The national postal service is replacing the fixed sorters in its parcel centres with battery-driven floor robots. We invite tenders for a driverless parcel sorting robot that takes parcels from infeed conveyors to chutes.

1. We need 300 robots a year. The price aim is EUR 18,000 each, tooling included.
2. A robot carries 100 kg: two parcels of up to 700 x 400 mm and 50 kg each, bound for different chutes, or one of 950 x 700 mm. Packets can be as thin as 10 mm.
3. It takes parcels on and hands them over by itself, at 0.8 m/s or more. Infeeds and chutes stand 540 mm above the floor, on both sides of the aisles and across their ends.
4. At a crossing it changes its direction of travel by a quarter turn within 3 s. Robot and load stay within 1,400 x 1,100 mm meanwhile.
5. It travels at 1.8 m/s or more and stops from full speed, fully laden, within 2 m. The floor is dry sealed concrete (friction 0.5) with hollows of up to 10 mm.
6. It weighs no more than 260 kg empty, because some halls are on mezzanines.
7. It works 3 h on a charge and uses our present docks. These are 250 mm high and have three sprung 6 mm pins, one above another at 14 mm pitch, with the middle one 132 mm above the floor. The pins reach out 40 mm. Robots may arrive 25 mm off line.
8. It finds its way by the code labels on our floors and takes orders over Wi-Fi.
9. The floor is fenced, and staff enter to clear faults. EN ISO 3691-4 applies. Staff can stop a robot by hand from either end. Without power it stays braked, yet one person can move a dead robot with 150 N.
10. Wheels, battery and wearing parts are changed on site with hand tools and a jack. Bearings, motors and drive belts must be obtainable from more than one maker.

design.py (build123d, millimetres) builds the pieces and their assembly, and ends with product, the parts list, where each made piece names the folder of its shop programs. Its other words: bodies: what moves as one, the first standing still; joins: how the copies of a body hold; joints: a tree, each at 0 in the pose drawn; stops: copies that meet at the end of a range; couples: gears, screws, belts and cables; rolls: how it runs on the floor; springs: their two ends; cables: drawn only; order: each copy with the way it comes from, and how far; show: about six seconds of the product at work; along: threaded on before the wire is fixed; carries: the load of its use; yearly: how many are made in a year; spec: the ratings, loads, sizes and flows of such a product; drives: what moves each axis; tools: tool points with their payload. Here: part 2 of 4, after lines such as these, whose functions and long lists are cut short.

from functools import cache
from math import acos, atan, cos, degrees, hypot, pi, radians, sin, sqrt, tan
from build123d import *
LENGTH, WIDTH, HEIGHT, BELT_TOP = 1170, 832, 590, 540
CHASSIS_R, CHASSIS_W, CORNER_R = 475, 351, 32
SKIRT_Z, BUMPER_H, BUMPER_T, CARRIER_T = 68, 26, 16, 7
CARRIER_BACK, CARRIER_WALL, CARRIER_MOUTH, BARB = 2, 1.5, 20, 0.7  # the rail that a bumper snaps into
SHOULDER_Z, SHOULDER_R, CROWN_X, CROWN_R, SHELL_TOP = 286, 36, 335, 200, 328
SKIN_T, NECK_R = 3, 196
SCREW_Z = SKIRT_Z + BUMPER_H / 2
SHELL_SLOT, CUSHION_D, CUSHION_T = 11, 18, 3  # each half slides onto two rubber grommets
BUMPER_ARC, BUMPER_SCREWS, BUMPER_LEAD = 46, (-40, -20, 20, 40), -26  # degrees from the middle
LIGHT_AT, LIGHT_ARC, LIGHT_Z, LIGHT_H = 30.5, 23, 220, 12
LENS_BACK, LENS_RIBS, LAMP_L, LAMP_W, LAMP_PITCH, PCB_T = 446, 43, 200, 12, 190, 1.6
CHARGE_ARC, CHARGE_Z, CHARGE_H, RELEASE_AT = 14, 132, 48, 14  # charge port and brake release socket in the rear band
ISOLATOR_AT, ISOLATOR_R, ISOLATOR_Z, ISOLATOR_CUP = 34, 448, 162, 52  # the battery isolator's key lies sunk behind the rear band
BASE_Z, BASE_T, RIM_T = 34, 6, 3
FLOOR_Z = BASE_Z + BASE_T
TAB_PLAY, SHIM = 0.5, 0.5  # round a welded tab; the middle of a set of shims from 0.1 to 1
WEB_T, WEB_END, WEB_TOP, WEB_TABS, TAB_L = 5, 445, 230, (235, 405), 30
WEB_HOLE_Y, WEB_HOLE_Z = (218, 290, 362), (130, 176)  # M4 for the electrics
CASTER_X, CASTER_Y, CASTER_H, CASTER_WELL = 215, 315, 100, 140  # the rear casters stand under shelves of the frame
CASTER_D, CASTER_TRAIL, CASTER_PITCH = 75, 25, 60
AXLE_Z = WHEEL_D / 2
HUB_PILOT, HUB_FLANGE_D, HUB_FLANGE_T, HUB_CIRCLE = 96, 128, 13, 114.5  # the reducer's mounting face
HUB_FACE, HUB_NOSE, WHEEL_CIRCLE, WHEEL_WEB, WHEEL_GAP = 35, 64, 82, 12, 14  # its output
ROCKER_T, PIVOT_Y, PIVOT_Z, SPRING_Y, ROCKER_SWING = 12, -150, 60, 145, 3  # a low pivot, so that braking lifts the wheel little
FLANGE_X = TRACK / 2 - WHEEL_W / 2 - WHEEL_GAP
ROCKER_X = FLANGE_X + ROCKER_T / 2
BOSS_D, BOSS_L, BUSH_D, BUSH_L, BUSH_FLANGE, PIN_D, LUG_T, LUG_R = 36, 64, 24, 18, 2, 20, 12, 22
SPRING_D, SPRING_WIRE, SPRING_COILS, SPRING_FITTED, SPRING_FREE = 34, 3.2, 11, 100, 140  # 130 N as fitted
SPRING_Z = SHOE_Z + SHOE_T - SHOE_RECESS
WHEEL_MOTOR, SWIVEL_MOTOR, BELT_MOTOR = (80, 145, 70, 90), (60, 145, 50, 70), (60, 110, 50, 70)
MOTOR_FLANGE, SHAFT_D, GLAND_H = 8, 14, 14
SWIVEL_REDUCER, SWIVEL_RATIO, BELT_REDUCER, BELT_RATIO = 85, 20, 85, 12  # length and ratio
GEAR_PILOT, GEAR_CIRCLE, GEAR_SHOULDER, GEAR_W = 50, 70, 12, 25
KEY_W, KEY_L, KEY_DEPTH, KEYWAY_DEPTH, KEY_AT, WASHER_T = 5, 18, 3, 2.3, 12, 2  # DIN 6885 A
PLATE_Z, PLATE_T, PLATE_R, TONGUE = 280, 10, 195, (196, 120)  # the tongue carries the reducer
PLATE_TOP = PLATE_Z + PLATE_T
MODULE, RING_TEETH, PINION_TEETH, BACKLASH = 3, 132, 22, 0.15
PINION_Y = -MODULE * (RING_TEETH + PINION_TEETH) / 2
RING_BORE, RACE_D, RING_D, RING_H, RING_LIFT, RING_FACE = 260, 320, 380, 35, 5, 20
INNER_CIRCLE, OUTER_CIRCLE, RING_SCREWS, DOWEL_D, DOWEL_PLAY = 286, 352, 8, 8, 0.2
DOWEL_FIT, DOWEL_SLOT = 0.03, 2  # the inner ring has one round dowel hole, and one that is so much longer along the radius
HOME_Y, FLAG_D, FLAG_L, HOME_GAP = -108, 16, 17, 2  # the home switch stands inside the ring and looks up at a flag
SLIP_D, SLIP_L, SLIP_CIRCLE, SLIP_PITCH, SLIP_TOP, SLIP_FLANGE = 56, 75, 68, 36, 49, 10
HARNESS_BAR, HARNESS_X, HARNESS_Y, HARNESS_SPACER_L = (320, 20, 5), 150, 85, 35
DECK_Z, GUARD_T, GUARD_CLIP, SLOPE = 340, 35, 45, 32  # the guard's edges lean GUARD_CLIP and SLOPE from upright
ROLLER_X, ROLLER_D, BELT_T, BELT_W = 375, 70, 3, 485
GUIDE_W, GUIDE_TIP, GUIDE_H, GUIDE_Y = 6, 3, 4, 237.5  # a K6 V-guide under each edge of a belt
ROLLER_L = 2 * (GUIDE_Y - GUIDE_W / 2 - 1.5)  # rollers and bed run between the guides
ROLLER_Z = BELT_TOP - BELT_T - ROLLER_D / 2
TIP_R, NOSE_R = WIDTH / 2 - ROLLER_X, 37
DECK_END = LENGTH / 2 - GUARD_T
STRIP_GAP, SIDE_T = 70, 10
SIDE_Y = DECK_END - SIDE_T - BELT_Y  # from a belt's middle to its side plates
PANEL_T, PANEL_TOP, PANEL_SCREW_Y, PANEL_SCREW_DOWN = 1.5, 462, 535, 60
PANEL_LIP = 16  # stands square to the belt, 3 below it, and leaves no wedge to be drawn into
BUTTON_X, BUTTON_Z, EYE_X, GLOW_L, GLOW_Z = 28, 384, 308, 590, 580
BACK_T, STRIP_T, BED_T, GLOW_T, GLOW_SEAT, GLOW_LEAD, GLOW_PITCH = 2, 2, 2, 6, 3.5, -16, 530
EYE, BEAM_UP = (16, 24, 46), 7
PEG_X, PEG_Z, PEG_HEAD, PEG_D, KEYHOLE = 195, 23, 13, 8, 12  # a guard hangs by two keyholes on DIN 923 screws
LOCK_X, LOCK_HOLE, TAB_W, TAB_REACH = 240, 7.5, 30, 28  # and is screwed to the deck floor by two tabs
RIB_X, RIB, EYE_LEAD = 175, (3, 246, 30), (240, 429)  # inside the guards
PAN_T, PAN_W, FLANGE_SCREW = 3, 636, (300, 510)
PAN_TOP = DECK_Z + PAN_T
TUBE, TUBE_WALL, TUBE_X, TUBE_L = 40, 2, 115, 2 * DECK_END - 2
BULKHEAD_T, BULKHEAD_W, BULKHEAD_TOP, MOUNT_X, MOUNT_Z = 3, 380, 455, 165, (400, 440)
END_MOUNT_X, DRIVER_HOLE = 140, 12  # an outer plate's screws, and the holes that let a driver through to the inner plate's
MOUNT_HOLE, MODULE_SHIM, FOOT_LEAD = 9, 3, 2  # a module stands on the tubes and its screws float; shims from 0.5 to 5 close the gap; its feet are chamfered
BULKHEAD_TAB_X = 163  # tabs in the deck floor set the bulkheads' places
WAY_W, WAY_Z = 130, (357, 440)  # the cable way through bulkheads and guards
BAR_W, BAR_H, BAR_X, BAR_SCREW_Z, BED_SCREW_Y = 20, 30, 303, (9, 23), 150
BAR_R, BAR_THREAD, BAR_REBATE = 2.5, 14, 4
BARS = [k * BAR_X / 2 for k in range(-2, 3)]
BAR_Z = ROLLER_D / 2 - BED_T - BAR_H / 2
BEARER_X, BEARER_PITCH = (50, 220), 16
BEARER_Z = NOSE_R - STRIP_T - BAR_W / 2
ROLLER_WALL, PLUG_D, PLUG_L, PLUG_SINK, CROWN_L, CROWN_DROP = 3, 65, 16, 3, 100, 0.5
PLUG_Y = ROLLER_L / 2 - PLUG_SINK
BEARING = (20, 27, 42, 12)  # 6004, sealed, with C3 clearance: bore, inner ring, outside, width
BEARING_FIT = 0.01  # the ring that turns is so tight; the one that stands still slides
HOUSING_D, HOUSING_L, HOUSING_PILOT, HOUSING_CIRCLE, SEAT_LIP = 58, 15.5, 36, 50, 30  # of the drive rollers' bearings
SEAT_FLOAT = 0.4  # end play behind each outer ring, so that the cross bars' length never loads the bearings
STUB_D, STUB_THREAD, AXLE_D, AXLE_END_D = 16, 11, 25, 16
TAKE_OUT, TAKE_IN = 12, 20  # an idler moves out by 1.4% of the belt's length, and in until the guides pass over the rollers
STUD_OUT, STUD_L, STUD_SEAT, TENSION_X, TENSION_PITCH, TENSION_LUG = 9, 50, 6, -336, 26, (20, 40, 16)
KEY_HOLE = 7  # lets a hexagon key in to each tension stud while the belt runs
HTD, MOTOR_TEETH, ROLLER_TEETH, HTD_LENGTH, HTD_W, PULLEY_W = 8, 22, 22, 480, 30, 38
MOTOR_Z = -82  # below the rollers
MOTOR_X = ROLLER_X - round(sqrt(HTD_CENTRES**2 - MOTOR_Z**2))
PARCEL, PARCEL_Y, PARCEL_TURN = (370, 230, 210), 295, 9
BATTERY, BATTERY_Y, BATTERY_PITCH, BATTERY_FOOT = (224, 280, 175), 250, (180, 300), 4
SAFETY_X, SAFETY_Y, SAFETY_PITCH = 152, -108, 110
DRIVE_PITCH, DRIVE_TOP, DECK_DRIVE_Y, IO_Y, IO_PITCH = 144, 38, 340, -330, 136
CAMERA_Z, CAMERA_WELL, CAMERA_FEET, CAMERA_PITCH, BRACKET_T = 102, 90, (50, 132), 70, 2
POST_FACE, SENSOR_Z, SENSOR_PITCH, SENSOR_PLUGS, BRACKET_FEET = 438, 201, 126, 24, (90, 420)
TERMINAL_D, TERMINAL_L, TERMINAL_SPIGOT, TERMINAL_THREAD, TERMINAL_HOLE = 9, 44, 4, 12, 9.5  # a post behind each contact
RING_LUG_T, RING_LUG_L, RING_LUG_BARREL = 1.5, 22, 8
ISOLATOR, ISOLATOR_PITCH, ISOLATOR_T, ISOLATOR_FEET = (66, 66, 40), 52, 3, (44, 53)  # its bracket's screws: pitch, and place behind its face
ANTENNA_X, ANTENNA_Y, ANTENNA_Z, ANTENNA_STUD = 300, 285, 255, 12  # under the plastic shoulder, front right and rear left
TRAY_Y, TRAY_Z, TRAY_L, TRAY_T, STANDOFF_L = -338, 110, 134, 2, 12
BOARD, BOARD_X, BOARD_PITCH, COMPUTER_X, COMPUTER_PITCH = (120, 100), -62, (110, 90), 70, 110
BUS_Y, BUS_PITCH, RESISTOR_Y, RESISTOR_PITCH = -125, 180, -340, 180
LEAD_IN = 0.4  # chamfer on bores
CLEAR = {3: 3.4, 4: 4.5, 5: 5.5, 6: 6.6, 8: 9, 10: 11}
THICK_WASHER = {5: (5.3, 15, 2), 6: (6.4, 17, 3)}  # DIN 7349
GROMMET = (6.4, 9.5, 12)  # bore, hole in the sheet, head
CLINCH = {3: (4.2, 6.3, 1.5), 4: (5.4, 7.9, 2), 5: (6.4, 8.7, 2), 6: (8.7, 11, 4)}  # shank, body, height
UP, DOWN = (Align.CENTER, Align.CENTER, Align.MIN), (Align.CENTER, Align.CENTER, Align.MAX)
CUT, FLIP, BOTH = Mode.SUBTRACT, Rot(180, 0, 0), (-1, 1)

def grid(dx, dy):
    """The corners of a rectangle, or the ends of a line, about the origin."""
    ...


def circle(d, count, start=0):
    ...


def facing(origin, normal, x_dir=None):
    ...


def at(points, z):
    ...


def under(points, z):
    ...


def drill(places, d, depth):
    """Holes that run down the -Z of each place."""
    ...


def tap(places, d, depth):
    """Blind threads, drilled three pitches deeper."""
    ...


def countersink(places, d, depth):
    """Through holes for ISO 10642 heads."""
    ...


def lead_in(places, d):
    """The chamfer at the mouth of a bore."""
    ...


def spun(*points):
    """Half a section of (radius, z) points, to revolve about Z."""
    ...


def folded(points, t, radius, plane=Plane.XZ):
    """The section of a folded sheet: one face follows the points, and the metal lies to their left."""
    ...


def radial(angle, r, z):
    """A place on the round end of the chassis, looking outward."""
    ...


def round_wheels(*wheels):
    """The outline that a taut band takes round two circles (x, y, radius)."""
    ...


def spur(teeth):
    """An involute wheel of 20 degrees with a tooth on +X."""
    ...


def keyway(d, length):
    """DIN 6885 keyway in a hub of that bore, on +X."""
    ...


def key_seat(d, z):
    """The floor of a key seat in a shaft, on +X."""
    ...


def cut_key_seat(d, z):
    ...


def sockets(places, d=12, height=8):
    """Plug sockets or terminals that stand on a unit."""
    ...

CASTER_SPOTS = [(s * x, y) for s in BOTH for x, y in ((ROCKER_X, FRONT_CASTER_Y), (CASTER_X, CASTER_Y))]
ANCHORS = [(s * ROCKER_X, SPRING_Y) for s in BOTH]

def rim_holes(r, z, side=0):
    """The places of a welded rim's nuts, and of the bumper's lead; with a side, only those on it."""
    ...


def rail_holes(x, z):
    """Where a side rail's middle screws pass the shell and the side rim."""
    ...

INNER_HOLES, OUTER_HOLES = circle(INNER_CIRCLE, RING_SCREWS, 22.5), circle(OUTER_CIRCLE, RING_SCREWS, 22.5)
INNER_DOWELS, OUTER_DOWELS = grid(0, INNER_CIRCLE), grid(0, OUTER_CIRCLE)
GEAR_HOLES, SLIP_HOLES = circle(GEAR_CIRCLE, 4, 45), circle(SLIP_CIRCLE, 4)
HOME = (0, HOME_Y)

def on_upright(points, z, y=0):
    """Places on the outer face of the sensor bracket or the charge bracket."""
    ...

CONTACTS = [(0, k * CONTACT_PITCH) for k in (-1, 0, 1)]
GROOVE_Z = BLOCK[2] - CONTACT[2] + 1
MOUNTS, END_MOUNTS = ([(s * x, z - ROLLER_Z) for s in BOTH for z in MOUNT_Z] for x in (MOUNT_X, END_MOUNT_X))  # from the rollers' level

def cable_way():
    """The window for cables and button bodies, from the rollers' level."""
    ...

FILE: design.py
def deck_wall(end):
    """Y is measured from the rollers' level."""
    foot = PAN_TOP - ROLLER_Z
    with BuildPart() as bulkhead:
        with BuildSketch() as outline:
            with Locations((0, foot)):
                Rectangle(BULKHEAD_W, BULKHEAD_TOP - PAN_TOP, align=(Align.CENTER, Align.MIN))
            fillet(outline.vertices().group_by(Axis.Y)[-1], 8)
            with Locations((-BULKHEAD_TAB_X, foot), (BULKHEAD_TAB_X, foot)):
                Rectangle(TAB_L, 2 * (PAN_T - 0.5))
            with Locations((-TUBE_X, foot), (TUBE_X, foot)):
                Rectangle(TUBE + 2 * TAB_PLAY, 2 * (TUBE + TAB_PLAY), mode=CUT)
            add(cable_way(), mode=CUT)
        extrude(amount=BULKHEAD_T / 2, both=True)
        drill(at(MOUNTS, BULKHEAD_T / 2), DRIVER_HOLE if end else MOUNT_HOLE, BULKHEAD_T)
        if end:
            drill(at(END_MOUNTS, BULKHEAD_T / 2), CLINCH[6][0], BULKHEAD_T)
        drill(at([(x, WAY_Z[1] + 7 - ROLLER_Z) for x in (-48, -16, 16, 48)], BULKHEAD_T / 2), 5, BULKHEAD_T)  # for cable ties
    return bulkhead.part


def make_bulkhead():
    return deck_wall(end=False)


def make_end_bulkhead():
    return deck_wall(end=True)


# ---------------------------------------------------------------- belt modules
BAR_HOLES = [(x, y) for x in BARS for y in BAR_SCREW_Z]
TENSION_HOLES = [(TENSION_X, y) for _, y in grid(0, TENSION_PITCH)]
BEARER_HOLES = [(x + d, BEARER_Z) for x in BEARER_X for d, _ in grid(BEARER_PITCH, 0)]
MOTOR_HOLES = [(MOTOR_X + x, MOTOR_Z + y) for x, y in GEAR_HOLES]
MOTOR_SLIDE = 8  # tensions the toothed belt
HOUSING_SCREWS = circle(HOUSING_CIRCLE, 4, 45)
HOUSING_HOLES = [(ROLLER_X + x, y) for x, y in HOUSING_SCREWS]
PEGS = [(s * PEG_X, PEG_Z) for s in BOTH]
SIDE_FOOT, INNER_REACH = PAN_TOP + TUBE - ROLLER_Z, MOTOR_X + 42


def side_plate(inner):
    """X runs along the belt, Y up from the rollers' level. The belt lies below an inner plate and above an outer one."""
    foot, leg = SIDE_FOOT, BULKHEAD_W / 2
    reach = INNER_REACH if inner else leg
    belt_side = lambda points: under(points, 0) if inner else at(points, SIDE_T)
    far_side = lambda points: at(points, SIDE_T) if inner else under(points, 0)
    with BuildPart() as plate:
        with BuildSketch() as outline:
            SlotCenterToCenter(2 * ROLLER_X, 2 * NOSE_R)
            Polygon((-leg, foot), (reach, foot), (reach + 40, -NOSE_R), (-leg - 40, -NOSE_R), align=None)
            with Locations((0, foot)):
                RectangleRounded(WAY_W, 2 * (WAY_Z[1] - ROLLER_Z - foot), 10, mode=CUT)
            for x, length in ((78, 120), (215, 70)):
                with Locations((-x, -8), (x, -8)):
                    SlotOverall(length, 34, mode=CUT)
            with Locations(((TAKE_IN - TAKE_OUT) / 2 - ROLLER_X, 0)):
                SlotCenterToCenter(TAKE_IN + TAKE_OUT, AXLE_END_D + 0.5, mode=CUT)
            with Locations((ROLLER_X, 0)):
                Circle(HOUSING_PILOT / 2, mode=CUT)
            if inner:
                with Locations((MOTOR_X, MOTOR_Z)):
                    SlotCenterToCenter(MOTOR_SLIDE, GEAR_PILOT + 0.2, mode=CUT)
                with Locations(*MOTOR_HOLES):
                    SlotCenterToCenter(MOTOR_SLIDE, CLEAR[5], mode=CUT)
        extrude(amount=SIDE_T)
        chamfer(plate.edges().group_by(Axis.Y)[0].group_by(Axis.Z)[0 if inner else -1], FOOT_LEAD)
        lead_in(belt_side([(ROLLER_X, 0)]), HOUSING_PILOT)
        countersink(far_side(HOUSING_HOLES), 4, SIDE_T)
        countersink(far_side(BAR_HOLES), 5, SIDE_T)
        drill(far_side(TENSION_HOLES), 5, SIDE_T)
        drill(far_side(MOUNTS), 6 if inner else DRIVER_HOLE, SIDE_T)
        if inner:
            drill(far_side(BEARER_HOLES), CLEAR[5], SIDE_T)
        else:
            drill(far_side(END_MOUNTS), MOUNT_HOLE, SIDE_T)
            drill(far_side(PEGS), 6, SIDE_T)
    return plate.part


def make_inner_plate():
    return side_plate(inner=True)


def make_outer_plate():
    return side_plate(inner=False)


def make_cross_bar():
    """Z runs along it, Y up."""
    ends = [(0, y - BAR_Z) for y in BAR_SCREW_Z]
    with BuildPart() as bar:
        with BuildSketch():
            RectangleRounded(BAR_W, BAR_H, BAR_R)
        extrude(amount=SIDE_Y, both=True)
        with Locations(*[(0, BAR_H / 2, s * SIDE_Y) for s in BOTH]):  # the belt's guides pass here
            Box(BAR_W, 2 * BAR_REBATE, 2 * SIDE_Y - ROLLER_L, mode=CUT)
        tap(at(ends, SIDE_Y) + under(ends, -SIDE_Y), 5, BAR_THREAD)
        drill([facing((BAR_W / 2, 0, s * BED_SCREW_Y), (1, 0, 0)) for s in BOTH], 5, BAR_W)
    return bar.part


BED_X = BAR_X + BAR_W / 2 + BED_T
BED_SCREWS = [facing((BED_X, s * BED_SCREW_Y, BAR_Z), (1, 0, 0)) for s in BOTH]


def make_bed():
    """Screwed at the driven end; the other flange hangs 1 clear of its bar."""
    top, tail = ROLLER_D / 2, -BED_X - 1
    with BuildPart() as bed:
        extrude(folded([(BED_X, top - 28), (BED_X, top), (tail, top), (tail, top - 28)], BED_T, BED_T), ROLLER_L / 2, both=True)
        drill(BED_SCREWS, CLEAR[6], BED_T)
    return bed.part


def make_strip_bearer():
    """Z runs from the inner plate across the centre gap, Y up."""
    with BuildPart() as bearer:
        with BuildSketch():
            RectangleRounded(BAR_H, BAR_W, BAR_R)
        extrude(amount=STRIP_GAP - 1)
        tap(under(grid(BEARER_PITCH, 0), 0), 5, BAR_THREAD)
        tap([facing((0, BAR_W / 2, STRIP_GAP / 2), (0, 1, 0))], 3, 10)
    return bearer.part


STUD_POCKET, POCKET_D = facing((-TENSION_LUG[0] / 2, 0, STUD_OUT), (-1, 0, 0)), 6.2


def make_tension_lug():
    """The idler's axle travels along the stud's thread, and the belt's tension keeps the stud's tip on the pocket's floor."""
    with BuildPart() as lug:
        Box(*TENSION_LUG, align=UP)
        drill(at(grid(0, TENSION_PITCH), TENSION_LUG[2]), CLEAR[5], TENSION_LUG[2])
        drill([STUD_POCKET], POCKET_D, STUD_SEAT - 0.3)
        with Locations(STUD_POCKET * Pos(0, 0, 0.3 - STUD_SEAT)):  # the drill's point
            Cone(0, POCKET_D / 2, POCKET_D / 2 * tan(radians(31)), align=DOWN, mode=CUT)
    return lug.part


def make_roller_tube():
    """Crowned; the belt's guides run against its ends."""
    r, end, seat, floor = ROLLER_D / 2, ROLLER_L / 2, PLUG_D / 2, PLUG_Y - PLUG_L
    half = [(r, end - CROWN_L), (r - CROWN_DROP, end - 0.4), (r - CROWN_DROP - 1, end), (seat + 0.4, end), (seat, end - 0.4), (seat, floor), (r - ROLLER_WALL, floor)]
    with BuildPart() as tube:
        revolve(spun(*half, *[(x, -z) for x, z in half[::-1]]))
    return tube.part


PLUG_R = PLUG_D / 2 + 0.045  # 0.09 tight in the tube, which then carries 110 N m at the least
CUP_R = PLUG_D / 2 + 0.03  # carries no torque, and is less tight, so that its bearing keeps its play
JOURNAL_Z, PULLEY_Z = SIDE_Y - HOUSING_L - PLUG_Y, SIDE_Y + GEAR_SHOULDER - PLUG_Y  # from a stub's face
JOURNAL_R, JOURNAL_END = (BEARING[0] + BEARING_FIT) / 2, JOURNAL_Z + BEARING[3] + 1
STUB = [(0, -PLUG_L), (PLUG_R - 1, -PLUG_L), (PLUG_R, 1 - PLUG_L), (PLUG_R, 0), (13, 0), (13, JOURNAL_Z), (JOURNAL_R, JOURNAL_Z), (JOURNAL_R, JOURNAL_END - 0.5)]


def make_drive_stub():
    r, neck, end = STUB_D / 2 - 0.01, BEARING[0] / 2 - 0.25, PULLEY_Z + GEAR_W - 1
    with BuildPart() as stub:
        revolve(spun(*STUB, (neck, JOURNAL_END), (neck, PULLEY_Z), (r, PULLEY_Z), (r, end - 0.5), (r - 0.5, end), (0, end)))
        cut_key_seat(STUB_D, PULLEY_Z + KEY_AT)
        tap([Pos(0, 0, end)], 5, STUB_THREAD)
    return stub.part


def make_tail_stub():
    with BuildPart() as stub:
        revolve(spun(*STUB, (JOURNAL_R - 0.5, JOURNAL_END), (0, JOURNAL_END)))
    return stub.part


def make_bearing_housing():
    """Z runs from the side plate toward the roller. The bore is H7, and the bearing slides in by hand."""
    r, pilot, lip, seat, floor = HOUSING_D / 2, HOUSING_PILOT / 2 - 0.02, SEAT_LIP / 2, BEARING[2] / 2, HOUSING_L - BEARING[3] - SEAT_FLOAT
    with BuildPart() as housing:
        revolve(spun((lip, -4), (pilot - 0.5, -4), (pilot, -3.5), (pilot, 0), (r, 0), (r, HOUSING_L - 0.5), (r - 0.5, HOUSING_L),
                     (seat + 0.5, HOUSING_L), (seat, HOUSING_L - 0.5), (seat, floor), (lip, floor)))
        drill(under(HOUSING_SCREWS, 0), 4, HOUSING_L)
    return housing.part


def make_idler_cup():
    seat, floor = (BEARING[2] - BEARING_FIT) / 2, BEARING[3] - PLUG_L
    with BuildPart() as cup:
        revolve(spun((seat + 0.5, -PLUG_L), (CUP_R - 1, -PLUG_L), (CUP_R, 1 - PLUG_L), (CUP_R, 0), (17, 0), (17, floor), (seat, floor), (seat, 0.5 - PLUG_L)))
    return cup.part


STUD_Y = SIDE_Y + SIDE_T + STUD_OUT


def make_idler_axle():
    """It stands still, so the bearings slide on (g6), with 0.15 of end play at each collar."""
    seat, r, collar, end = BEARING[0] / 2 - 0.007, AXLE_END_D / 2, PLUG_Y - PLUG_L - 0.15, STUD_Y + 8.5
    half = [(AXLE_D / 2, collar), (seat, collar), (seat, SIDE_Y - 0.9), (seat - 0.5, SIDE_Y - 0.4), (r, SIDE_Y - 0.4), (r, end - 1), (r - 1, end), (0, end)]
    with BuildPart() as axle:
        revolve(spun(*half, *[(x, -z) for x, z in half[::-1]]))
        drill([facing((r, 0, s * STUD_Y), (1, 0, 0)) for s in BOTH], 6, AXLE_END_D)
    return axle.part


# ---------------------------------------------------------------- deck skin (X across, heights from the rollers' level)
def on_slope(r, down):
    """A point on the deck's sloping side, r outside the roller's axis and so far down the slope."""
    a = radians(SLOPE)
    return ROLLER_X + r * cos(a) - down * sin(a), -r * sin(a) - down * cos(a)


def slope_x(r, z):
    return ROLLER_X + r / cos(radians(SLOPE)) + z * tan(radians(SLOPE))


def slope_place(r, y=0):
    """Where a side panel's screw passes, looking outward."""
    x, z = on_slope(r, PANEL_SCREW_DOWN)
    return facing((x, y, z), (cos(radians(SLOPE)), 0, -sin(radians(SLOPE))), (0, 1, 0))


def guard_outline(inset):
    r, top, foot = TIP_R - inset, HEIGHT - ROLLER_Z - inset, DECK_Z - ROLLER_Z + inset
    clip = lambda z: ROLLER_X + r / cos(radians(GUARD_CLIP)) - z * tan(radians(GUARD_CLIP))
    tip = (clip(0) - slope_x(r, 0)) / (tan(radians(GUARD_CLIP)) + tan(radians(SLOPE)))
    right = [(slope_x(r, foot), foot), (clip(tip), tip), (clip(top), top)]
    with BuildSketch() as outline:
        Polygon(*right, *[(-x, y) for x, y in right[::-1]], align=None)
        rows = outline.vertices().group_by(Axis.Y)
        fillet(rows[0] + rows[2], 14 - inset)
        fillet(outline.vertices().filter_by(lambda v: abs(v.X) > WIDTH / 2), r)
    return outline.sketch


BUTTONS = [(s * BUTTON_X, BUTTON_Z - ROLLER_Z) for s in BOTH]
EYES = [facing((s * EYE_X, HEIGHT - ROLLER_Z - PANEL_T, GUARD_T / 2), (0, 1, 0), (-1, 0, 0)) for s in BOTH]  # under the rim
GLOW_HOLES = [(x, GLOW_Z - ROLLER_Z) for x, _ in grid(GLOW_PITCH, 0)]
GUARD_LEADS = [(s * EYE_LEAD[0], EYE_LEAD[1] - ROLLER_Z) for s in BOTH]
TAB_NUTS = [Rot(-90, 0, 0) * Rot(0, 0, turn) * slope_place(NOSE_R - BACK_T, s * (DECK_END - PANEL_SCREW_Y)) * FLIP for turn, s in ((0, 1), (180, -1))]
FOOT_NUTS = [facing((s * LOCK_X, PAN_TOP + BACK_T - ROLLER_Z, PANEL_SCREW_Y - DECK_END), (0, 1, 0)) for s in BOTH]


def make_guard_face():
    with BuildPart() as face:
        extrude(guard_outline(0), PANEL_T)
        drill(at(BUTTONS, PANEL_T), 22.5, PANEL_T)  # IEC 60947 panel holes
    return face.part


def make_guard_rim():
    with BuildPart() as rim:
        with BuildSketch():
            add(guard_outline(0))
            add(guard_outline(PANEL_T), mode=CUT)
            with Locations((0, DECK_Z - ROLLER_Z)):  # the welded seam
                Rectangle(0.5, 10, mode=CUT)
        extrude(amount=GUARD_T - PANEL_T)
        drill([eye * Pos(0, 0, PANEL_T) for eye in EYES], CLEAR[4], PANEL_T)
        drill([facing((WIDTH / 2 + 1, 0, STUD_OUT), (1, 0, 0))], KEY_HOLE, TIP_R / 2)
    return rim.part


def make_guard_back():
    """Four tabs fold toward the belt: two take the side panels' screws, and two stand on the deck floor."""
    (x, y), foot = on_slope(0, PANEL_SCREW_DOWN), PAN_TOP - ROLLER_Z
    with BuildPart() as back:
        with BuildSketch():
            add(guard_outline(PANEL_T + 0.1))
            add(cable_way(), mode=CUT)
            with Locations((-TENSION_X, -KEYHOLE / 2)):  # room for the belt's tensioner, also while the guard is lifted
                RectangleRounded(TENSION_LUG[0] + 8, TENSION_LUG[1] + KEYHOLE + 6, 4, mode=CUT)
            with Locations((ROLLER_X - 8, -KEYHOLE / 2)):
                RectangleRounded(62, AXLE_END_D + KEYHOLE + 6, 4, mode=CUT)
            with Locations(*[(s * END_MOUNT_X, (sum(MOUNT_Z) - KEYHOLE) / 2 - ROLLER_Z) for s in BOTH]):  # and for the outer plate's screws
                SlotCenterToCenter(MOUNT_Z[1] - MOUNT_Z[0] + KEYHOLE, THICK_WASHER[6][1] + 5, rotation=90, mode=CUT)
            with Locations(*[(px, py - KEYHOLE) for px, py in PEGS]):
                Circle(PEG_HEAD / 2 + 1, mode=CUT)
                with Locations((0, (KEYHOLE + 1) / 2)):
                    SlotCenterToCenter(KEYHOLE + 1, PEG_D + 0.5, rotation=90, mode=CUT)
            with Locations(*[(eye.position.X, eye.position.Y) for eye in EYES]):
                Rectangle(EYE[0] + 0.4, 2 * EYE[2] + 0.6, mode=CUT)
        extrude(amount=BACK_T)
        for s in BOTH:
            sloping = Plane(origin=(s * x, y, 0), x_dir=(s * cos(radians(SLOPE)), -sin(radians(SLOPE)), 0), z_dir=(-sin(radians(SLOPE)), -s * cos(radians(SLOPE)), 0))
            level = Plane(origin=(s * LOCK_X, foot + NOSE_R, 0), x_dir=(0, -1, 0), z_dir=(-1, 0, 0))
            for across in (sloping, level):
                with Locations(across.location * Pos(NOSE_R + 4, 0, 0)):
                    Box(22, 10, TAB_W + 5, mode=CUT)
                extrude(folded([(NOSE_R, -TAB_REACH), (NOSE_R, BACK_T), (NOSE_R - 8, BACK_T)], BACK_T, BACK_T, across), TAB_W / 2, both=True)
        drill(TAB_NUTS + FOOT_NUTS, CLINCH[6][0], BACK_T)
        drill(at(GLOW_HOLES, BACK_T), CLINCH[3][0], BACK_T)
        drill(at([*GUARD_LEADS, (GLOW_LEAD, GLOW_Z - ROLLER_Z)], BACK_T), GROMMET[1], BACK_T)
    return back.part


def make_guard_rib():
    """Carries a push on the guard's top down to its keyholes and feet."""
    with BuildPart() as rib:
        Box(*RIB, align=UP)
    return rib.part


PANEL_SCREWS = [slope_place(NOSE_R + PANEL_T, y) for y in (-PANEL_SCREW_Y, 0, PANEL_SCREW_Y)]
PANEL_NUTS = [Pos(FLANGE_SCREW[0], s * FLANGE_SCREW[1], PAN_TOP + PANEL_T - ROLLER_Z) for s in BOTH]


def make_side_panel():
    r, foot, top = NOSE_R + PANEL_T, PAN_TOP - ROLLER_Z, PANEL_TOP - ROLLER_Z
    knee = top - PANEL_LIP
    section = [(FLANGE_SCREW[0] - 14, foot), (slope_x(r, foot), foot), (slope_x(r, knee), knee), (slope_x(r, knee), top)]
    x, z = on_slope(r, 46)
    with BuildPart() as panel:
        extrude(folded(section, PANEL_T, PANEL_T), DECK_END - 1, both=True)
        with Locations(Pos(x, 0, z) * Rot(0, SLOPE, 0)):  # the centre strip passes here
            Box(80, STRIP_GAP + 1, 30, align=UP, mode=CUT)
        drill(PANEL_SCREWS, CLEAR[8], PANEL_T)  # oversize, under thick washers
        drill(PANEL_NUTS, CLINCH[5][0], PANEL_T)
    return panel.part


STRIP_NUT = slope_place(NOSE_R - STRIP_T) * FLIP


def make_centre_strip():
    # In two halves, each of which covers a toothed belt and wraps one nose
    section = [on_slope(NOSE_R, PANEL_SCREW_DOWN + 15), (slope_x(NOSE_R, NOSE_R), NOSE_R), (0.25, NOSE_R)]
    with BuildPart() as strip:
        extrude(folded(section, STRIP_T, NOSE_R - STRIP_T), STRIP_GAP / 2 - 0.5, both=True)
        countersink(at([(x, 0) for x in BEARER_X], NOSE_R), 3, STRIP_T)
        drill([STRIP_NUT], CLINCH[6][0], STRIP_T)
        drill([facing((ROLLER_X + NOSE_R + 1, STUD_OUT - STRIP_GAP / 2, 0), (1, 0, 0))], KEY_HOLE, NOSE_R / 2)
    return strip.part


# ---------------------------------------------------------------- bought drives
def glands(motor):
    """Power and encoder glands near a servo's tail; a wheel motor has a third, for its safety encoder."""
    size, length, _, _ = motor
    return [facing((0, size / 2, z - length), (0, 1, 0)) for z in (34, 15, 53)[:3 if motor == WHEEL_MOTOR else 2]]


def make_motor(motor):
    """Case and stator. The flange lies on z = 0."""
    size, length, pilot, screws = motor
    with BuildPart() as case:
        with BuildSketch():
            RectangleRounded(size, size, 4)
        extrude(amount=-length)
        with BuildSketch(Plane.XY.offset(-MOTOR_FLANGE)):  # the corners are fluted for the screws
            with Locations(*circle(screws + 10, 4, 45)):
                RectangleRounded(17, 17, 5)
        extrude(amount=-length, mode=CUT)
        Cylinder(pilot / 2 - 0.015, 3, align=UP)
        sockets(glands(motor), 14, GLAND_H)
        drill(at(circle(screws, 4, 45), 0), CLEAR[5], MOTOR_FLANGE)
        drill([Pos(0, 0, 3)], 17.1, length - 3)
        drill([Pos(0, 0, -14)], size / 2 + 1, length - 54)
        drill([Pos(0, 0, 30 - length)], size - 20, 20)  # brake and encoder
    return case.part


def make_rotor(motor):
    size, length, _, _ = motor
    disc = size / 2 - 12
    with BuildPart() as rotor:
        revolve(spun((0, 25), (SHAFT_D / 2, 25), (SHAFT_D / 2, 3), (8.5, 3), (8.5, -14.2), (size / 4, -14.2), (size / 4, 40.2 - length), (8.5, 40.2 - length),
                     (8.5, 24 - length), (disc, 24 - length), (disc, 20 - length), (8.5, 20 - length), (8.5, 8 - length), (0, 8 - length)))
        with Locations(key_seat(SHAFT_D, 15)):
            add(make_key())
    return rotor.part


def make_sun(length):
    """A reducer's input: keyed hub and sun gear, from the motor's flange."""
    with BuildPart() as sun:
        revolve(spun((SHAFT_D / 2, 5), (12, 5), (12, 28), (5, 28), (5, length), (0, length), (0, 25.5), (SHAFT_D / 2, 25.5)))
        keyway(SHAFT_D, 25.5)
    return sun.part


def make_hub_reducer():
    """The flange's outer face lies on z = 0."""
    with BuildPart() as housing:
        Cylinder(HUB_FLANGE_D / 2, HUB_FLANGE_T, align=DOWN)
        Cylinder(HUB_PILOT / 2 - 0.015, 24, align=UP)
        drill(at(circle(HUB_CIRCLE, 4), 0), 6.5, HUB_FLANGE_T)
        back = lambda points: under(points, -HUB_FLANGE_T)
        drill(back([(0, 0)]), WHEEL_MOTOR[2], 3.5)
        drill(back([(0, 0)]), 24.1, 20)
        drill(back(circle(WHEEL_MOTOR[3], 4, 45)), 5, 11)
        drill([Pos(0, 0, 24)], 76, 22)
        drill([Pos(0, 0, 18)], 84, 8)  # race of the output bearing
    return housing.part


def make_hub_output():
    with BuildPart() as carrier:
        revolve(spun((12.5, 2.2), (37.95, 2.2), (37.95, 10.05), (41.95, 10.05), (41.95, 17.95), (37.95, 17.95), (37.95, 24.3), (47.5, 24.3), (47.5, HUB_FACE),
                     (HUB_NOSE / 2 - 0.015, HUB_FACE), (HUB_NOSE / 2 - 0.015, HUB_FACE + 14), (0, HUB_FACE + 14), (0, 32.2), (5.2, 32.2), (5.2, 15.2), (12.5, 15.2)))
        drill(at(circle(WHEEL_CIRCLE, 6), HUB_FACE), 5, 10)
    return carrier.part


def make_reducer(length):
    """The output flange lies on z = 0."""
    with BuildPart() as housing:
        for z in (0, 12 - length):
            with BuildSketch(Plane.XY.offset(z)):
                RectangleRounded(60, 60, 4)
            extrude(amount=-12)
        Cylinder(29, length, align=DOWN)
        Cylinder(GEAR_PILOT / 2 - 0.015, 3, align=UP)
        drill(at(GEAR_HOLES, 0), 5, length)
        drill([Pos(0, 0, 3)], 20.1, 20)
        drill([Pos(0, 0, -14)], 46, length - 42)
        drill([Pos(0, 0, -length) * FLIP], 24.1, 30)
        drill([Pos(0, 0, -length) * FLIP], GEAR_PILOT, 3.5)
    return housing.part


def make_reducer_output(length):
    r, end, back = SHAFT_D / 2 - 0.01, GEAR_SHOULDER + GEAR_W - 1, 28.2 - length
    with BuildPart() as carrier:
        revolve(spun((0, back + 17), (5.2, back + 17), (5.2, back), (22.5, back), (22.5, -14.1), (10, -14.1), (10, GEAR_SHOULDER), (r, GEAR_SHOULDER), (r, end - 0.5), (r - 0.5, end), (0, end)))
        cut_key_seat(SHAFT_D, GEAR_SHOULDER + KEY_AT)
        drill([Pos(0, 0, end)], 5, 12)
    return carrier.part

def make_inner_ring():
    with BuildPart() as ring:
        Cylinder(RACE_D / 2 - 0.05, RING_H, align=UP)
        with Locations((0, 0, 20)):  # the ball race
            Cylinder(RACE_D / 2 + 4.95, 11.9)
        drill([Pos(0, 0, RING_H)], RING_BORE, RING_H)
        drill(at(INNER_HOLES, RING_H), CLEAR[8], RING_H)
        near, far = under(INNER_DOWELS, 0)  # the round hole sets the teeth's depth in the pinion; the slot only clocks the ring
        drill([near], DOWEL_D + DOWEL_FIT, 12)
        lead_in([near], DOWEL_D + DOWEL_FIT)
        with BuildSketch(far) as slot:
            SlotCenterToCenter(DOWEL_SLOT, DOWEL_D + DOWEL_FIT, rotation=90)
        extrude(slot.sketch, -12, mode=CUT)
        chamfer(ring.edges().group_by(Axis.Z)[0].filter_by(lambda e: (e.center() - far.position).length < DOWEL_D), LEAD_IN)
    return ring.part


def make_outer_ring():
    top = DECK_Z - PLATE_TOP
    with BuildPart() as ring:
        with Locations((0, 0, RING_LIFT)):
            Cylinder(RING_D / 2, top - RING_LIFT, align=UP)
        extrude(Pos(0, 0, RING_LIFT) * Rot(0, 0, 180 / RING_TEETH) * spur(RING_TEETH), RING_FACE, dir=(0, 0, 1))
        drill([Pos(0, 0, top)], RACE_D, top)
        drill([Pos(0, 0, 26)], RACE_D + 10, 12)
        drill(at(OUTER_HOLES, top), 8, 16)
        drill(at(OUTER_DOWELS, top), DOWEL_D - 0.02, 15)
    return ring.part


def make_slip_ring():
    with BuildPart() as stator:
        Cylinder(SLIP_CIRCLE / 2 + 6, 4, align=UP)
        Cylinder(SLIP_D / 2, SLIP_L, align=DOWN)
        drill([Pos(0, 0, 4)], 30.1, SLIP_L - 4)
        drill([Pos(0, 0, -4)], 42, 7)  # race of the rotor's bearing
        drill(at(SLIP_HOLES, 4), CLEAR[4], 4)
    return stator.part


def make_slip_rotor():
    top = SLIP_TOP
    with BuildPart() as rotor:
        revolve(spun((0, 8.1 - SLIP_L), (15, 8.1 - SLIP_L), (15, -10.95), (20.95, -10.95), (20.95, -4.05), (15, -4.05), (15, top - SLIP_FLANGE), (24, top - SLIP_FLANGE), (24, top), (0, top)))
        drill(at(grid(SLIP_PITCH, 0), top), 4, SLIP_FLANGE)
    return rotor.part


def pulley_r(teeth):
    return teeth * HTD / (2 * pi) - 0.69


def make_pulley(teeth, bore):
    r = pulley_r(teeth)
    with BuildPart() as pulley:
        with BuildSketch():
            Circle(r)
            with PolarLocations(r - 0.9, teeth):
                Circle(2.6, mode=CUT)
        extrude(amount=PULLEY_W)
        with Locations((0, 0, 1), (0, 0, PULLEY_W - 1)):
            Cylinder(r + 2.7, 2)
        drill([Pos(0, 0, PULLEY_W)], 26, PULLEY_W - GEAR_W)
        drill([Pos(0, 0, GEAR_W)], bore, GEAR_W)
        keyway(bore, GEAR_W)
    return pulley.part


def make_toothed_belt():
    outline = lambda t: round_wheels((ROLLER_X, 0, pulley_r(ROLLER_TEETH) + t), (MOTOR_X, MOTOR_Z, pulley_r(MOTOR_TEETH) + t))
    with BuildPart() as belt:
        extrude(outline(2.6), HTD_W / 2, both=True)
        extrude(outline(0), HTD_W / 2, both=True, mode=CUT)
    return belt.part


def make_belt():
    r, edge = ROLLER_D / 2, BELT_W / 2
    guide = [(GUIDE_Y + GUIDE_W / 2, r), (GUIDE_Y + GUIDE_TIP / 2, r - GUIDE_H), (GUIDE_Y - GUIDE_TIP / 2, r - GUIDE_H), (GUIDE_Y - GUIDE_W / 2, r)]
    half = [(edge, r + BELT_T), (edge, r), *guide]
    with BuildPart() as belt:
        with BuildSketch(Plane.YZ.offset(ROLLER_X)) as section:
            Polygon(*half, *[(-y, z) for y, z in half[::-1]], align=None)
        extrude(section.sketch, 2 * ROLLER_X, dir=(-1, 0, 0))
        revolve(section.sketch, Axis((ROLLER_X, 0, 0), (0, 1, 0)), 180)
        add(belt.part.rotate(Axis.Y, 180))
    return belt.part


def make_caster_plate():
    """The mounting face lies on z = 0."""
    with BuildPart() as plate:
        with BuildSketch():
            RectangleRounded(CASTER_PITCH + 20, CASTER_PITCH + 20, 8)
        extrude(amount=-4)
        Cylinder(29, 12, align=DOWN)
        drill(at(grid(CASTER_PITCH, CASTER_PITCH), 0), CLEAR[6], 4)
        drill([Pos(0, 0, 0)], 16.1, 12)
        drill([Pos(0, 0, 0)], 24, 5)
    return plate.part


CASTER_AXLE = (0, CASTER_TRAIL, CASTER_D / 2 - CASTER_H)


def make_caster_fork():
    with BuildPart() as fork:
        revolve(spun((0, -1), (11, -1), (11, -4.95), (8, -4.95), (8, -12.05), (28, -12.05), (28, -19), (0, -19)))
        with BuildSketch(Plane.YZ.offset(16.2), Plane.YZ.offset(-20.2)):
            Polygon((-17, -18), (-17, -22), (CASTER_TRAIL - 8, CASTER_AXLE[2] - 8), (CASTER_TRAIL + 11, CASTER_AXLE[2] - 2), (17, -18), align=None)
            with Locations(CASTER_AXLE[1:]):
                Circle(12)
        extrude(amount=4)
        with Locations(Pos(CASTER_AXLE) * Rot(0, 90, 0)):
            Cylinder(6, 46)
    return fork.part


def make_caster_wheel():
    with BuildPart() as wheel:
        Cylinder(CASTER_D / 2, 32)
        fillet(wheel.edges().filter_by(GeomType.CIRCLE), 5)
        Hole(6.05)
    return wheel.part


# ---------------------------------------------------------------- bought electrics
def footed(body, holes, d, t=3):
    """A housing on a mounting plate."""
    Box(*body, align=UP)
    reach = [2 * max(abs(p[k]) for p in holes) + d + 3 for k in (0, 1)]
    Box(max(reach[0], body[0]), max(reach[1], body[1]), t, align=UP)
    drill(at(holes, t), d, t)


def on_edge(y, points):
    return [facing((x, y, z), (0, 1, 0)) for x, z in points]


BATTERY_PORTS = at([(x, 118) for x in (85, 42, -92, -70)], BATTERY[2])  # plus, minus, auxiliary, CAN
CHARGE_PORTS = at([(x, 118) for x in (16, -8, -32)], BATTERY[2])  # minus, pilot, plus
DRIVE_POWER = on_edge(DRIVE_TOP, [(x, 23) for x in (-45, -15, 15, 45)])
DRIVE_SIGNAL = on_edge(DRIVE_TOP, [(x, 45) for x in (-32, 0, 32)])
DRIVE_SAFE = on_edge(DRIVE_TOP, [(57, 45), (-57, 45)])  # safe torque off, the brakes' supply
CONVERTER_PORTS = on_edge(DRIVE_TOP, [(x, 20) for x in (-35, 35)])
CONTACTOR_PORTS = on_edge(24, [(-14, 26), (14, 26), (0, 42)]) + at(grid(28, 0), 52)  # out, in, coil and mirror contact, then the two for the precharge
PRECHARGE_PORTS = at([(-14, -4), (14, -4), (0, 8)], 30)
SAFETY_PORTS = at([(x, y) for y in range(-36, 37, 18) for x in (-26, 0, 26)], 45)
SAFETY_PLUGS = ("front bumper", "wheel torque", "wheel brakes", "thermostat", "swivel torque", "front sensor", "board", "swivel brake", "contactor",
                "left encoder", "rear sensor", "rear bumper", "deck", "right encoder", "precharge")
SENSOR_PORTS = under(grid(SENSOR_PLUGS, 0), 0)  # supply and CAN, safety outputs and field choice
ISOLATOR_PORTS = on_edge(ISOLATOR[1] / 2, [(x, z) for x in (16, -16) for z in (-34, -16)])  # main pole, auxiliary pole
FUSE_PORTS = at(grid(0, 22), 24)
RESISTOR_PORTS = on_edge(30, [(60, 15), (74, 15)])  # resistor, thermostat
BUS_PORTS = at([(x, 0) for x in (-60, 0, 42, 58, 74)], 32)
COMPUTER_PORTS = at([(x, 36) for x in (-36, -16, 4, 24)], 44)
IO_PORTS = [at([(x, y) for x in range(-48, 49, 16)], 24) for y in (-12, 12)]
PORT_H, BOOT = 8, (8, 4)  # a moulded boot takes a fitting's lead through the sheet


def make_battery():
    """The front of its foot slides under two shoulder screws; all of its plugs are at the rear."""
    (w, length, h), feet = BATTERY, grid(*BATTERY_PITCH)
    with BuildPart() as pack:
        Box(*BATTERY, align=UP)
        fillet(pack.edges().group_by(Axis.Z)[-1], 4)
        with BuildSketch():
            Rectangle(w, BATTERY_PITCH[1] + 16)
            with Locations(*[(x, y - 10) for x, y in feet if y < 0]):
                SlotCenterToCenter(22, PEG_D + 0.5, rotation=90, mode=CUT)
        extrude(amount=BATTERY_FOOT)
        drill(at([(x, y) for x, y in feet if y > 0], BATTERY_FOOT), CLEAR[6], BATTERY_FOOT)
        for s in BOTH:  # a recessed grip in each end
            with Locations((0, s * (length / 2 - 14), h - 42)):
                Box(110, 28, 28, mode=CUT)
            with Locations((0, s * (length / 2 - 17), h - 28)):
                Box(110, 22, 32, mode=CUT)
        sockets(BATTERY_PORTS, 18)
        sockets(CHARGE_PORTS)
    return pack.part


def make_servo_drive():
    """About the middle of its two holes."""
    with BuildPart() as drive:
        with Locations((0, DRIVE_TOP - 50)):
            Box(DRIVE_PITCH + 7, 100, 3, align=UP)
            Box(DRIVE_PITCH - 9, 100, 60, align=UP)
        with Locations(*at([(x, DRIVE_TOP - 55) for x in range(-50, 51, 10)], 60)):  # vents
            Box(4, 60, 2, mode=CUT)
        drill(at(grid(DRIVE_PITCH, 0), 3), 5, 3)
        for ports, width in ((DRIVE_POWER, 27), (DRIVE_SIGNAL, 24), (DRIVE_SAFE, 14)):
            with Locations(*[Pos(p.position) for p in ports]):
                Box(width, 2 * PORT_H, 12)
    return drive.part


def make_converter():
    with BuildPart() as converter:
        footed((DRIVE_PITCH - 12, 2 * DRIVE_TOP, 40), grid(DRIVE_PITCH, 0), CLEAR[4])
        with Locations(*at([(x, 0) for x in range(-54, 55, 12)], 40)):
            Box(7, 2 * DRIVE_TOP, 12, mode=CUT)
        sockets(CONVERTER_PORTS)
    return converter.part


def make_contactor():
    with BuildPart() as contactor:
        footed((56, 48, 52), grid(WEB_HOLE_Y[1] - WEB_HOLE_Y[0], 0), CLEAR[4])
        sockets(CONTACTOR_PORTS)
    return contactor.part


def make_precharge():
    with BuildPart() as precharge:
        footed((56, 36, 30), grid(WEB_HOLE_Y[1] - WEB_HOLE_Y[0], 0), CLEAR[4])
        sockets(PRECHARGE_PORTS, 10)
    return precharge.part


def make_safety_controller():
    with BuildPart() as controller:
        footed((80, SAFETY_PITCH - 14, 45), grid(0, SAFETY_PITCH), CLEAR[4])
        sockets(SAFETY_PORTS)
    return controller.part


def make_fuse_holder():
    with BuildPart() as holder:
        footed((26, 36, 24), grid(0, WEB_HOLE_Z[1] - WEB_HOLE_Z[0]), CLEAR[4])
        sockets(FUSE_PORTS)
    return holder.part


KEY_FLOOR, KEY_TIP, KEY_BIT = -5, -25, (10, 4, 5)  # the floor of the isolator's cup, and the bit that ends its key's quarter turn
CUP_H = CHASSIS_R - SKIN_T - 3 - ISOLATOR_R


def make_isolator():
    """Its bracket's outer face lies on z = 0. The cup reaches through the bracket to the band."""
    with BuildPart() as case:
        with Locations((0, 0, -ISOLATOR_T)):
            Box(*ISOLATOR, align=DOWN)
            Cylinder(ISOLATOR_CUP / 2 + 2, CUP_H + ISOLATOR_T, align=UP)
        drill([Pos(0, 0, CUP_H)], ISOLATOR_CUP, CUP_H - KEY_FLOOR)
        drill([Pos(0, 0, KEY_FLOOR)], 12.1, KEY_FLOOR - KEY_TIP + 0.1)
        with Locations((-KEY_BIT[1] / 2, -KEY_BIT[1] / 2, KEY_TIP - 0.1)):
            Box(KEY_BIT[0] + 3, KEY_BIT[0] + 3, KEY_BIT[2] + 0.2, align=Align.MIN, mode=CUT)
        drill(at(grid(ISOLATOR_PITCH, ISOLATOR_PITCH), -ISOLATOR_T), 4, 8)
        sockets(ISOLATOR_PORTS)
    return case.part


def make_isolator_key():
    with BuildPart() as key:
        revolve(spun((0, KEY_TIP), (6, KEY_TIP), (6, KEY_FLOOR + 0.1), (10, KEY_FLOOR + 0.1), (10, 0), (0, 0)))
        with Locations((0, 0, KEY_TIP)):
            Box(*KEY_BIT, align=(Align.MIN, Align.CENTER, Align.MIN))
        with BuildSketch(Plane.YZ) as grip:
            with Locations((0, CUP_H / 2)):
                RectangleRounded(30, CUP_H + 2, 5)
        extrude(grip.sketch, 3, both=True)
    return key.part


def make_ring_lug():
    """Its barrel points toward +X."""
    with BuildPart() as lug:
        with BuildSketch():
            Circle(5)
            Rectangle(12, RING_LUG_BARREL - 2, align=(Align.MIN, Align.CENTER))
            Circle(2.65, mode=CUT)
        extrude(amount=RING_LUG_T)
        sockets([facing((10, 0, RING_LUG_BARREL / 2), (1, 0, 0))], RING_LUG_BARREL, RING_LUG_L - 10)
    return lug.part


def make_bus_block():
    with BuildPart() as block:
        footed((BUS_PITCH - 14, 36, 32), grid(BUS_PITCH, 0), CLEAR[4])
        sockets(BUS_PORTS)
    return block.part


def make_brake_resistor():
    with BuildPart() as resistor:
        footed((RESISTOR_PITCH - 15, 60, 30), grid(RESISTOR_PITCH, 0), CLEAR[4])
        sockets(RESISTOR_PORTS, 10)
    return resistor.part


def make_computer():
    with BuildPart() as computer:
        footed((100, COMPUTER_PITCH - 14, 44), grid(0, COMPUTER_PITCH), CLEAR[4])
        with Locations(*at([(x, -12) for x in range(-40, 41, 10)], 44)):
            Box(6, 72, 16, mode=CUT)
        sockets(COMPUTER_PORTS)
    return computer.part


def make_io_box():
    with BuildPart() as box:
        footed((IO_PITCH - 14, 48, 24), grid(IO_PITCH, 0), CLEAR[4])
        sockets(sum(IO_PORTS, []), 10)
    return box.part


def make_camera():
    with BuildPart() as camera:
        footed((56, 56, 36), grid(0, CAMERA_PITCH), CLEAR[4])
        Cylinder(26, 14, align=DOWN)  # ring lamp
        Cylinder(10, 24, align=DOWN)  # lens
        sockets([facing((18, -28, 22), (0, -1, 0))])
    return camera.part


def make_obstacle_sensor():
    with BuildPart() as sensor:
        footed((SENSOR_PITCH - 14, 36, 22), grid(SENSOR_PITCH, 0), CLEAR[4])
        drill(at([(x, 0) for x in (-39, -13, 13, 39)], 22), 18, 2)
        sockets(SENSOR_PORTS)
    return sensor.part


def make_photo_eye():
    """Hangs by a screw in its top; its lens looks toward -Y."""
    with BuildPart() as eye:
        with Locations((0, (EYE[1] - GUARD_T) / 2)):
            Box(*EYE, align=DOWN)
        drill([facing((0, -GUARD_T / 2, BELT_TOP + BEAM_UP + PANEL_T - HEIGHT), (0, -1, 0))], 6, 1)
        drill([Pos()], 4, 8)
    return eye.part


def make_light_strip():
    with BuildPart() as strip:
        with BuildSketch(Plane.XZ):  # the ends ramp, so that a parcel slides past
            Trapezoid(GLOW_L, GLOW_T, 15, align=(Align.CENTER, Align.MIN))
        extrude(amount=7, both=True)
        drill(at(grid(GLOW_PITCH, 0), GLOW_T), CLEAR[3], GLOW_T)
        drill(at(grid(GLOW_PITCH, 0), GLOW_T), 6.5, GLOW_T - GLOW_SEAT)  # the screws' heads lie sunk
        sockets(under([(GLOW_LEAD, 0)], 0), *BOOT)
    return strip.part


def round_the_end(half):
    """A bumper's section, from its upper half as (distance from the band, height) points, at the start of its arc."""
    points = [(CHASSIS_R + out, z) for out, z in half]
    return Rot(0, 0, 90 - BUMPER_ARC) * spun(*points, *[(r, -z) for r, z in points[::-1]])


def make_bumper_rail():
    top, lip = BUMPER_H / 2, CARRIER_T - CARRIER_WALL
    half = [(0, top), (CARRIER_T, top), (CARRIER_T, CARRIER_MOUTH / 2), (lip, CARRIER_MOUTH / 2), (lip, top - CARRIER_WALL), (CARRIER_BACK, top - CARRIER_WALL)]
    with BuildPart() as rail:
        revolve(round_the_end(half), revolution_arc=2 * BUMPER_ARC)
        drill([radial(a, CHASSIS_R + CARRIER_T, 0) for a in BUMPER_SCREWS], CLEAR[5], CARRIER_T + 1)
        drill([radial(BUMPER_LEAD, CHASSIS_R + CARRIER_T, 0)], GROMMET[1] + 1, CARRIER_T + 1)
    return rail.part


def make_bumper():
    """A rubber switch edge, sealed from end to end. Two barbed legs hold it in its rail, clear of the screws' heads."""
    top, leg, lip, toe = BUMPER_H / 2, CARRIER_MOUTH / 2, CARRIER_T - CARRIER_WALL, CARRIER_BACK + 0.3
    half = [(CARRIER_T, leg - 3), (toe, leg - 3), (toe, leg - 1), (lip, leg + BARB), (lip, leg), (CARRIER_T, leg), (CARRIER_T, top), (BUMPER_T, top)]
    with BuildPart() as edge:
        revolve(round_the_end(half), revolution_arc=2 * BUMPER_ARC)
        fillet(edge.edges().filter_by(GeomType.CIRCLE).filter_by(lambda e: e.radius > CHASSIS_R + BUMPER_T - 1), 7)
    return edge.part


def make_release_socket():
    with BuildPart() as socket:
        revolve(spun((0, -13), (3.25, -13), (3.25, -8), (4, -8), (4, 0), (5, 0), (5, 2), (2.8, 2), (2.8, -7), (1, -7), (1, 0), (0, 0)))
    return socket.part


BUTTON_L, HOME_L = 42, 60


def make_stop_button():
    with BuildPart() as button:
        revolve(spun((0, -BUTTON_L), (11, -BUTTON_L), (11, 0), (14.5, 0), (14.5, 10), (10, 12), (10, 20), (15, 22), (15, 34), (0, 34)))
        fillet(button.edges().group_by(Axis.Z)[-1], 5)
    return button.part


def make_push_button():
    with BuildPart() as button:
        revolve(spun((0, -BUTTON_L), (11, -BUTTON_L), (11, 0), (13, 0), (13, 2), (11, 4), (9, 4), (9, 3), (8, 3), (8, 4.5), (0, 4.5)))
    return button.part


def make_home_switch():
    """Its face lies on z = 0."""
    with BuildPart() as switch:
        revolve(spun((0, -HOME_L), (5, -HOME_L), (5, 10 - HOME_L), (6, 10 - HOME_L), (6, 0), (0, 0)))
    return switch.part


def make_antenna():
    with BuildPart() as antenna:
        Cylinder(15, 26, align=UP)
        fillet(antenna.edges().group_by(Axis.Z)[-1], 8)
        Cylinder(6, ANTENNA_STUD, align=DOWN)
    return antenna.part


def make_parcel():
    with BuildPart() as parcel:
        Box(*PARCEL, align=UP)
        fillet(parcel.edges(), 3)
    return parcel.part


# ---------------------------------------------------------------- standard parts
def hexagon(flats, z=0):
    with BuildSketch(Plane.XY.offset(z)) as face:
        RegularPolygon(flats / 2, 6, major_radius=False)
    return face.sketch


def screw(d, length, head, key, top):
    """A shank along -Z under a head of (radius, z) points, with a hexagon socket."""
    with BuildPart() as part:
        revolve(spun((0, -length), (d / 2 - 0.4, -length), (d / 2, 0.4 - length), *head, (0, top)))
        extrude(hexagon(key, top), -0.35 * d, mode=CUT)
    return part.part


@cache
def cap_screw(d, length):
    """ISO 4762"""
    head, key = {3: (5.5, 2.5), 4: (7, 3), 5: (8.5, 4), 6: (10, 5), 8: (13, 6), 10: (16, 8)}[d]
    return screw(d, length, [(d / 2, 0), (head / 2, 0), (head / 2, 0.9 * d), (head / 2 - 0.1 * d, d)], key, d)


@cache
def button_screw(d, length):
    """ISO 7380"""
    head, key = {3: (5.7, 2), 4: (7.6, 2.5), 5: (9.5, 3), 6: (10.5, 4)}[d]
    return screw(d, length, [(d / 2, 0), (head / 2, 0), (head / 2, 0.08 * d), (0.45 * head, 0.22 * d), (0.24 * head, 0.55 * d)], key, 0.55 * d)


@cache
def flat_screw(d, length):
    """ISO 10642"""
    return screw(d, length, [(d / 2, -0.62 * d), (1.12 * d, 0)], {3: 2, 4: 2.5, 5: 3, 6: 4}[d], 0)


def set_screw(d, length):
    """ISO 4026"""
    return screw(d, length, [(d / 2, 0)], d / 2, 0)


def shoulder_screw(shoulder):
    """DIN 923 M6"""
    with BuildPart() as part:
        revolve(spun((0, -9), (2.6, -9), (3, -8.6), (3, 0), (PEG_D / 2, 0), (PEG_D / 2, shoulder), (PEG_HEAD / 2, shoulder), (PEG_HEAD / 2, shoulder + 3.1), (0, shoulder + 3.1)))
        with Locations((0, 0, shoulder + 3.1)):
            Box(PEG_HEAD, 1.6, 3, mode=CUT)
    return part.part


def hex_bolt(d, length, flats, height):
    """ISO 4017"""
    with BuildPart() as bolt:
        extrude(hexagon(flats), height)
        Cylinder(d / 2, length, align=DOWN)
    return bolt.part


def nut(d, flats, height):
    with BuildPart() as part:
        extrude(hexagon(flats), height)
        Hole(d / 2)
    return part.part


def ring(bore, outside, height):
    with BuildPart() as part:
        Cylinder(outside / 2, height, align=UP)
        if bore:
            Hole(bore / 2)
    return part.part


@cache
def clinch_nut(d):
    shank, body, height = CLINCH[d]
    with BuildPart() as part:
        revolve(spun((d / 2, -0.9), (shank / 2, -0.9), (shank / 2, 0), (body / 2, 0), (body / 2, height), (d / 2, height)))
    return part.part


def bearing_rings(bearing):
    bore, shoulder, outside, width = bearing
    return ring(bore, shoulder, width), ring(shoulder + 0.5, outside, width)


def make_bush():
    bore, r = PIN_D / 2, BUSH_D / 2 + 0.02
    with BuildPart() as bush:
        revolve(spun((bore, -BUSH_L), (r, -BUSH_L), (r, 0), (14, 0), (14, BUSH_FLANGE), (bore, BUSH_FLANGE)))
    return bush.part


def snap_bush(length):
    bore, hole, head = (d / 2 for d in GROMMET)
    with BuildPart() as bush:
        revolve(spun((bore, -length), (hole, -length), (hole, 0), (head, 0), (head, 1), (bore, 1)))
    return bush.part


def make_rim_grommet():
    """Lines the way of a bumper's lead through rail, band and rim."""
    return snap_bush(CARRIER_BACK + SKIN_T + RIM_T)


def make_guard_grommet():
    return snap_bush(BACK_T)


def make_shell_grommet():
    """Its steel sleeve takes the screw's force; the shell lies in its groove."""
    r, groove, top = CUSHION_D / 2, SHELL_SLOT / 2, 2 * CUSHION_T + SKIN_T
    with BuildPart() as grommet:
        revolve(spun((2.65, 0), (r, 0), (r, CUSHION_T), (groove, CUSHION_T), (groove, top - CUSHION_T), (r, top - CUSHION_T), (r, top), (2.65, top)))
    return grommet.part


def make_key():
    with BuildPart() as key:
        with BuildSketch():
            SlotOverall(KEY_L, KEY_W)
        extrude(amount=KEY_W)
    return key.part


GROMMET_Z = SHELL_TOP - SKIN_T - CUSHION_T
HARNESS_Z = PLATE_Z - HARNESS_SPACER_L


def make_spacer(length):
    with BuildPart() as spacer:
        extrude(hexagon(10), length)
        Cylinder(2.5, 8, align=DOWN)
        drill([Pos(0, 0, length)], 5, 12)
    return spacer.part


# ---------------------------------------------------------------- places
ENDS = [Rot(0, 0, 180), Rot(0, 0, 0)]  # front and rear of what is drawn at +Y; left and right of what is drawn at +X
UPRIGHT, SIDEWAYS = Rot(90, 0, 0), Plane.YZ.location  # Z toward -Y; Z toward +X
HUBS = [end * Pos(FLANGE_X, 0, AXLE_Z) * SIDEWAYS for end in ENDS]
WHEEL_MOTORS = [hub * Pos(0, 0, -HUB_FLANGE_T) for hub in HUBS]
PIVOTS = [facing((s * ROCKER_X, PIVOT_Y, PIVOT_Z), (s, 0, 0)) for s in BOTH]
SPRINGS = at(ANCHORS, 0)
RIM_R = CHASSIS_R - SKIN_T - RIM_T
RIM_NUTS = {name: [end * p * FLIP for p in places] for name, end, places in (
    ("Frame rim-1", ENDS[0], rim_holes(RIM_R, SCREW_Z)[0]), ("Left rim-1", ENDS[1], rim_holes(RIM_R, SCREW_Z, -1)[0]), ("Right rim-1", ENDS[1], rim_holes(RIM_R, SCREW_Z, 1)[0]),
    *[(f"Side rim-{k + 1}", end, rail_holes(CHASSIS_W - SKIN_T - RIM_T, SCREW_Z)) for k, end in enumerate(ENDS)])}
RIM_LEAD, RELEASE = radial(BUMPER_LEAD, CHASSIS_R + CARRIER_BACK, SCREW_Z), radial(RELEASE_AT, CHASSIS_R, CHARGE_Z)
SEAT_Z = SPRING_Z + SPRING_FITTED
CASTERS = at(CASTER_SPOTS, CASTER_H)
SWIVEL_GEAR = Pos(0, PINION_Y, PLATE_Z) * Rot(0, 0, 90)
SWIVEL_SERVO = SWIVEL_GEAR * Pos(0, 0, -SWIVEL_REDUCER)
RING, HOME_FACE = Pos(0, 0, PLATE_TOP), Pos(*HOME, DECK_Z - FLAG_L - HOME_GAP)
BATTERY_AT, TRAY, CAMERA = Pos(0, BATTERY_Y, FLOOR_Z), Pos(0, TRAY_Y, TRAY_Z), Pos(0, 0, CAMERA_Z)
BUS, RESISTOR, SAFETY = Pos(0, BUS_Y, FLOOR_Z), Pos(0, RESISTOR_Y, FLOOR_Z), Pos(SAFETY_X, SAFETY_Y, FLOOR_Z)
CONTROL, COMPUTER = TRAY * Pos(BOARD_X, 0, STANDOFF_L), TRAY * Pos(COMPUTER_X, 0, TRAY_T)
BRACKETS = [end * Pos(0, POST_FACE, FLOOR_Z) for end in ENDS]
SENSORS = [b * on_upright([(0, 0)], SENSOR_Z)[0] for b in BRACKETS]
CHARGE = BRACKETS[1] * on_upright([(0, 0)], CHARGE_Z)[0]
RING_LUGS = [CHARGE * p * Rot(0, 0, 180) for p in under(CONTACTS, GROOVE_Z - TERMINAL_L)]
ISOLATOR_FACE = radial(ISOLATOR_AT, ISOLATOR_R, ISOLATOR_Z)
MASTS = [end * Pos(-ANTENNA_X, 0, FLOOR_Z) for end in ENDS]
ANTENNAS = [end * Pos(-ANTENNA_X, ANTENNA_Y, ANTENNA_Z) for end in ENDS]
LENSES = [end * Rot(0, 0, s * LIGHT_AT) * Pos(0, 0, LIGHT_Z) for end in ENDS for s in BOTH]
LAMPS = [lens * radial(0, LENS_BACK - PCB_T, 0) for lens in LENSES]
RAILS = [end * Pos(CHASSIS_W, 0, SCREW_Z) * SIDEWAYS for end in ENDS]
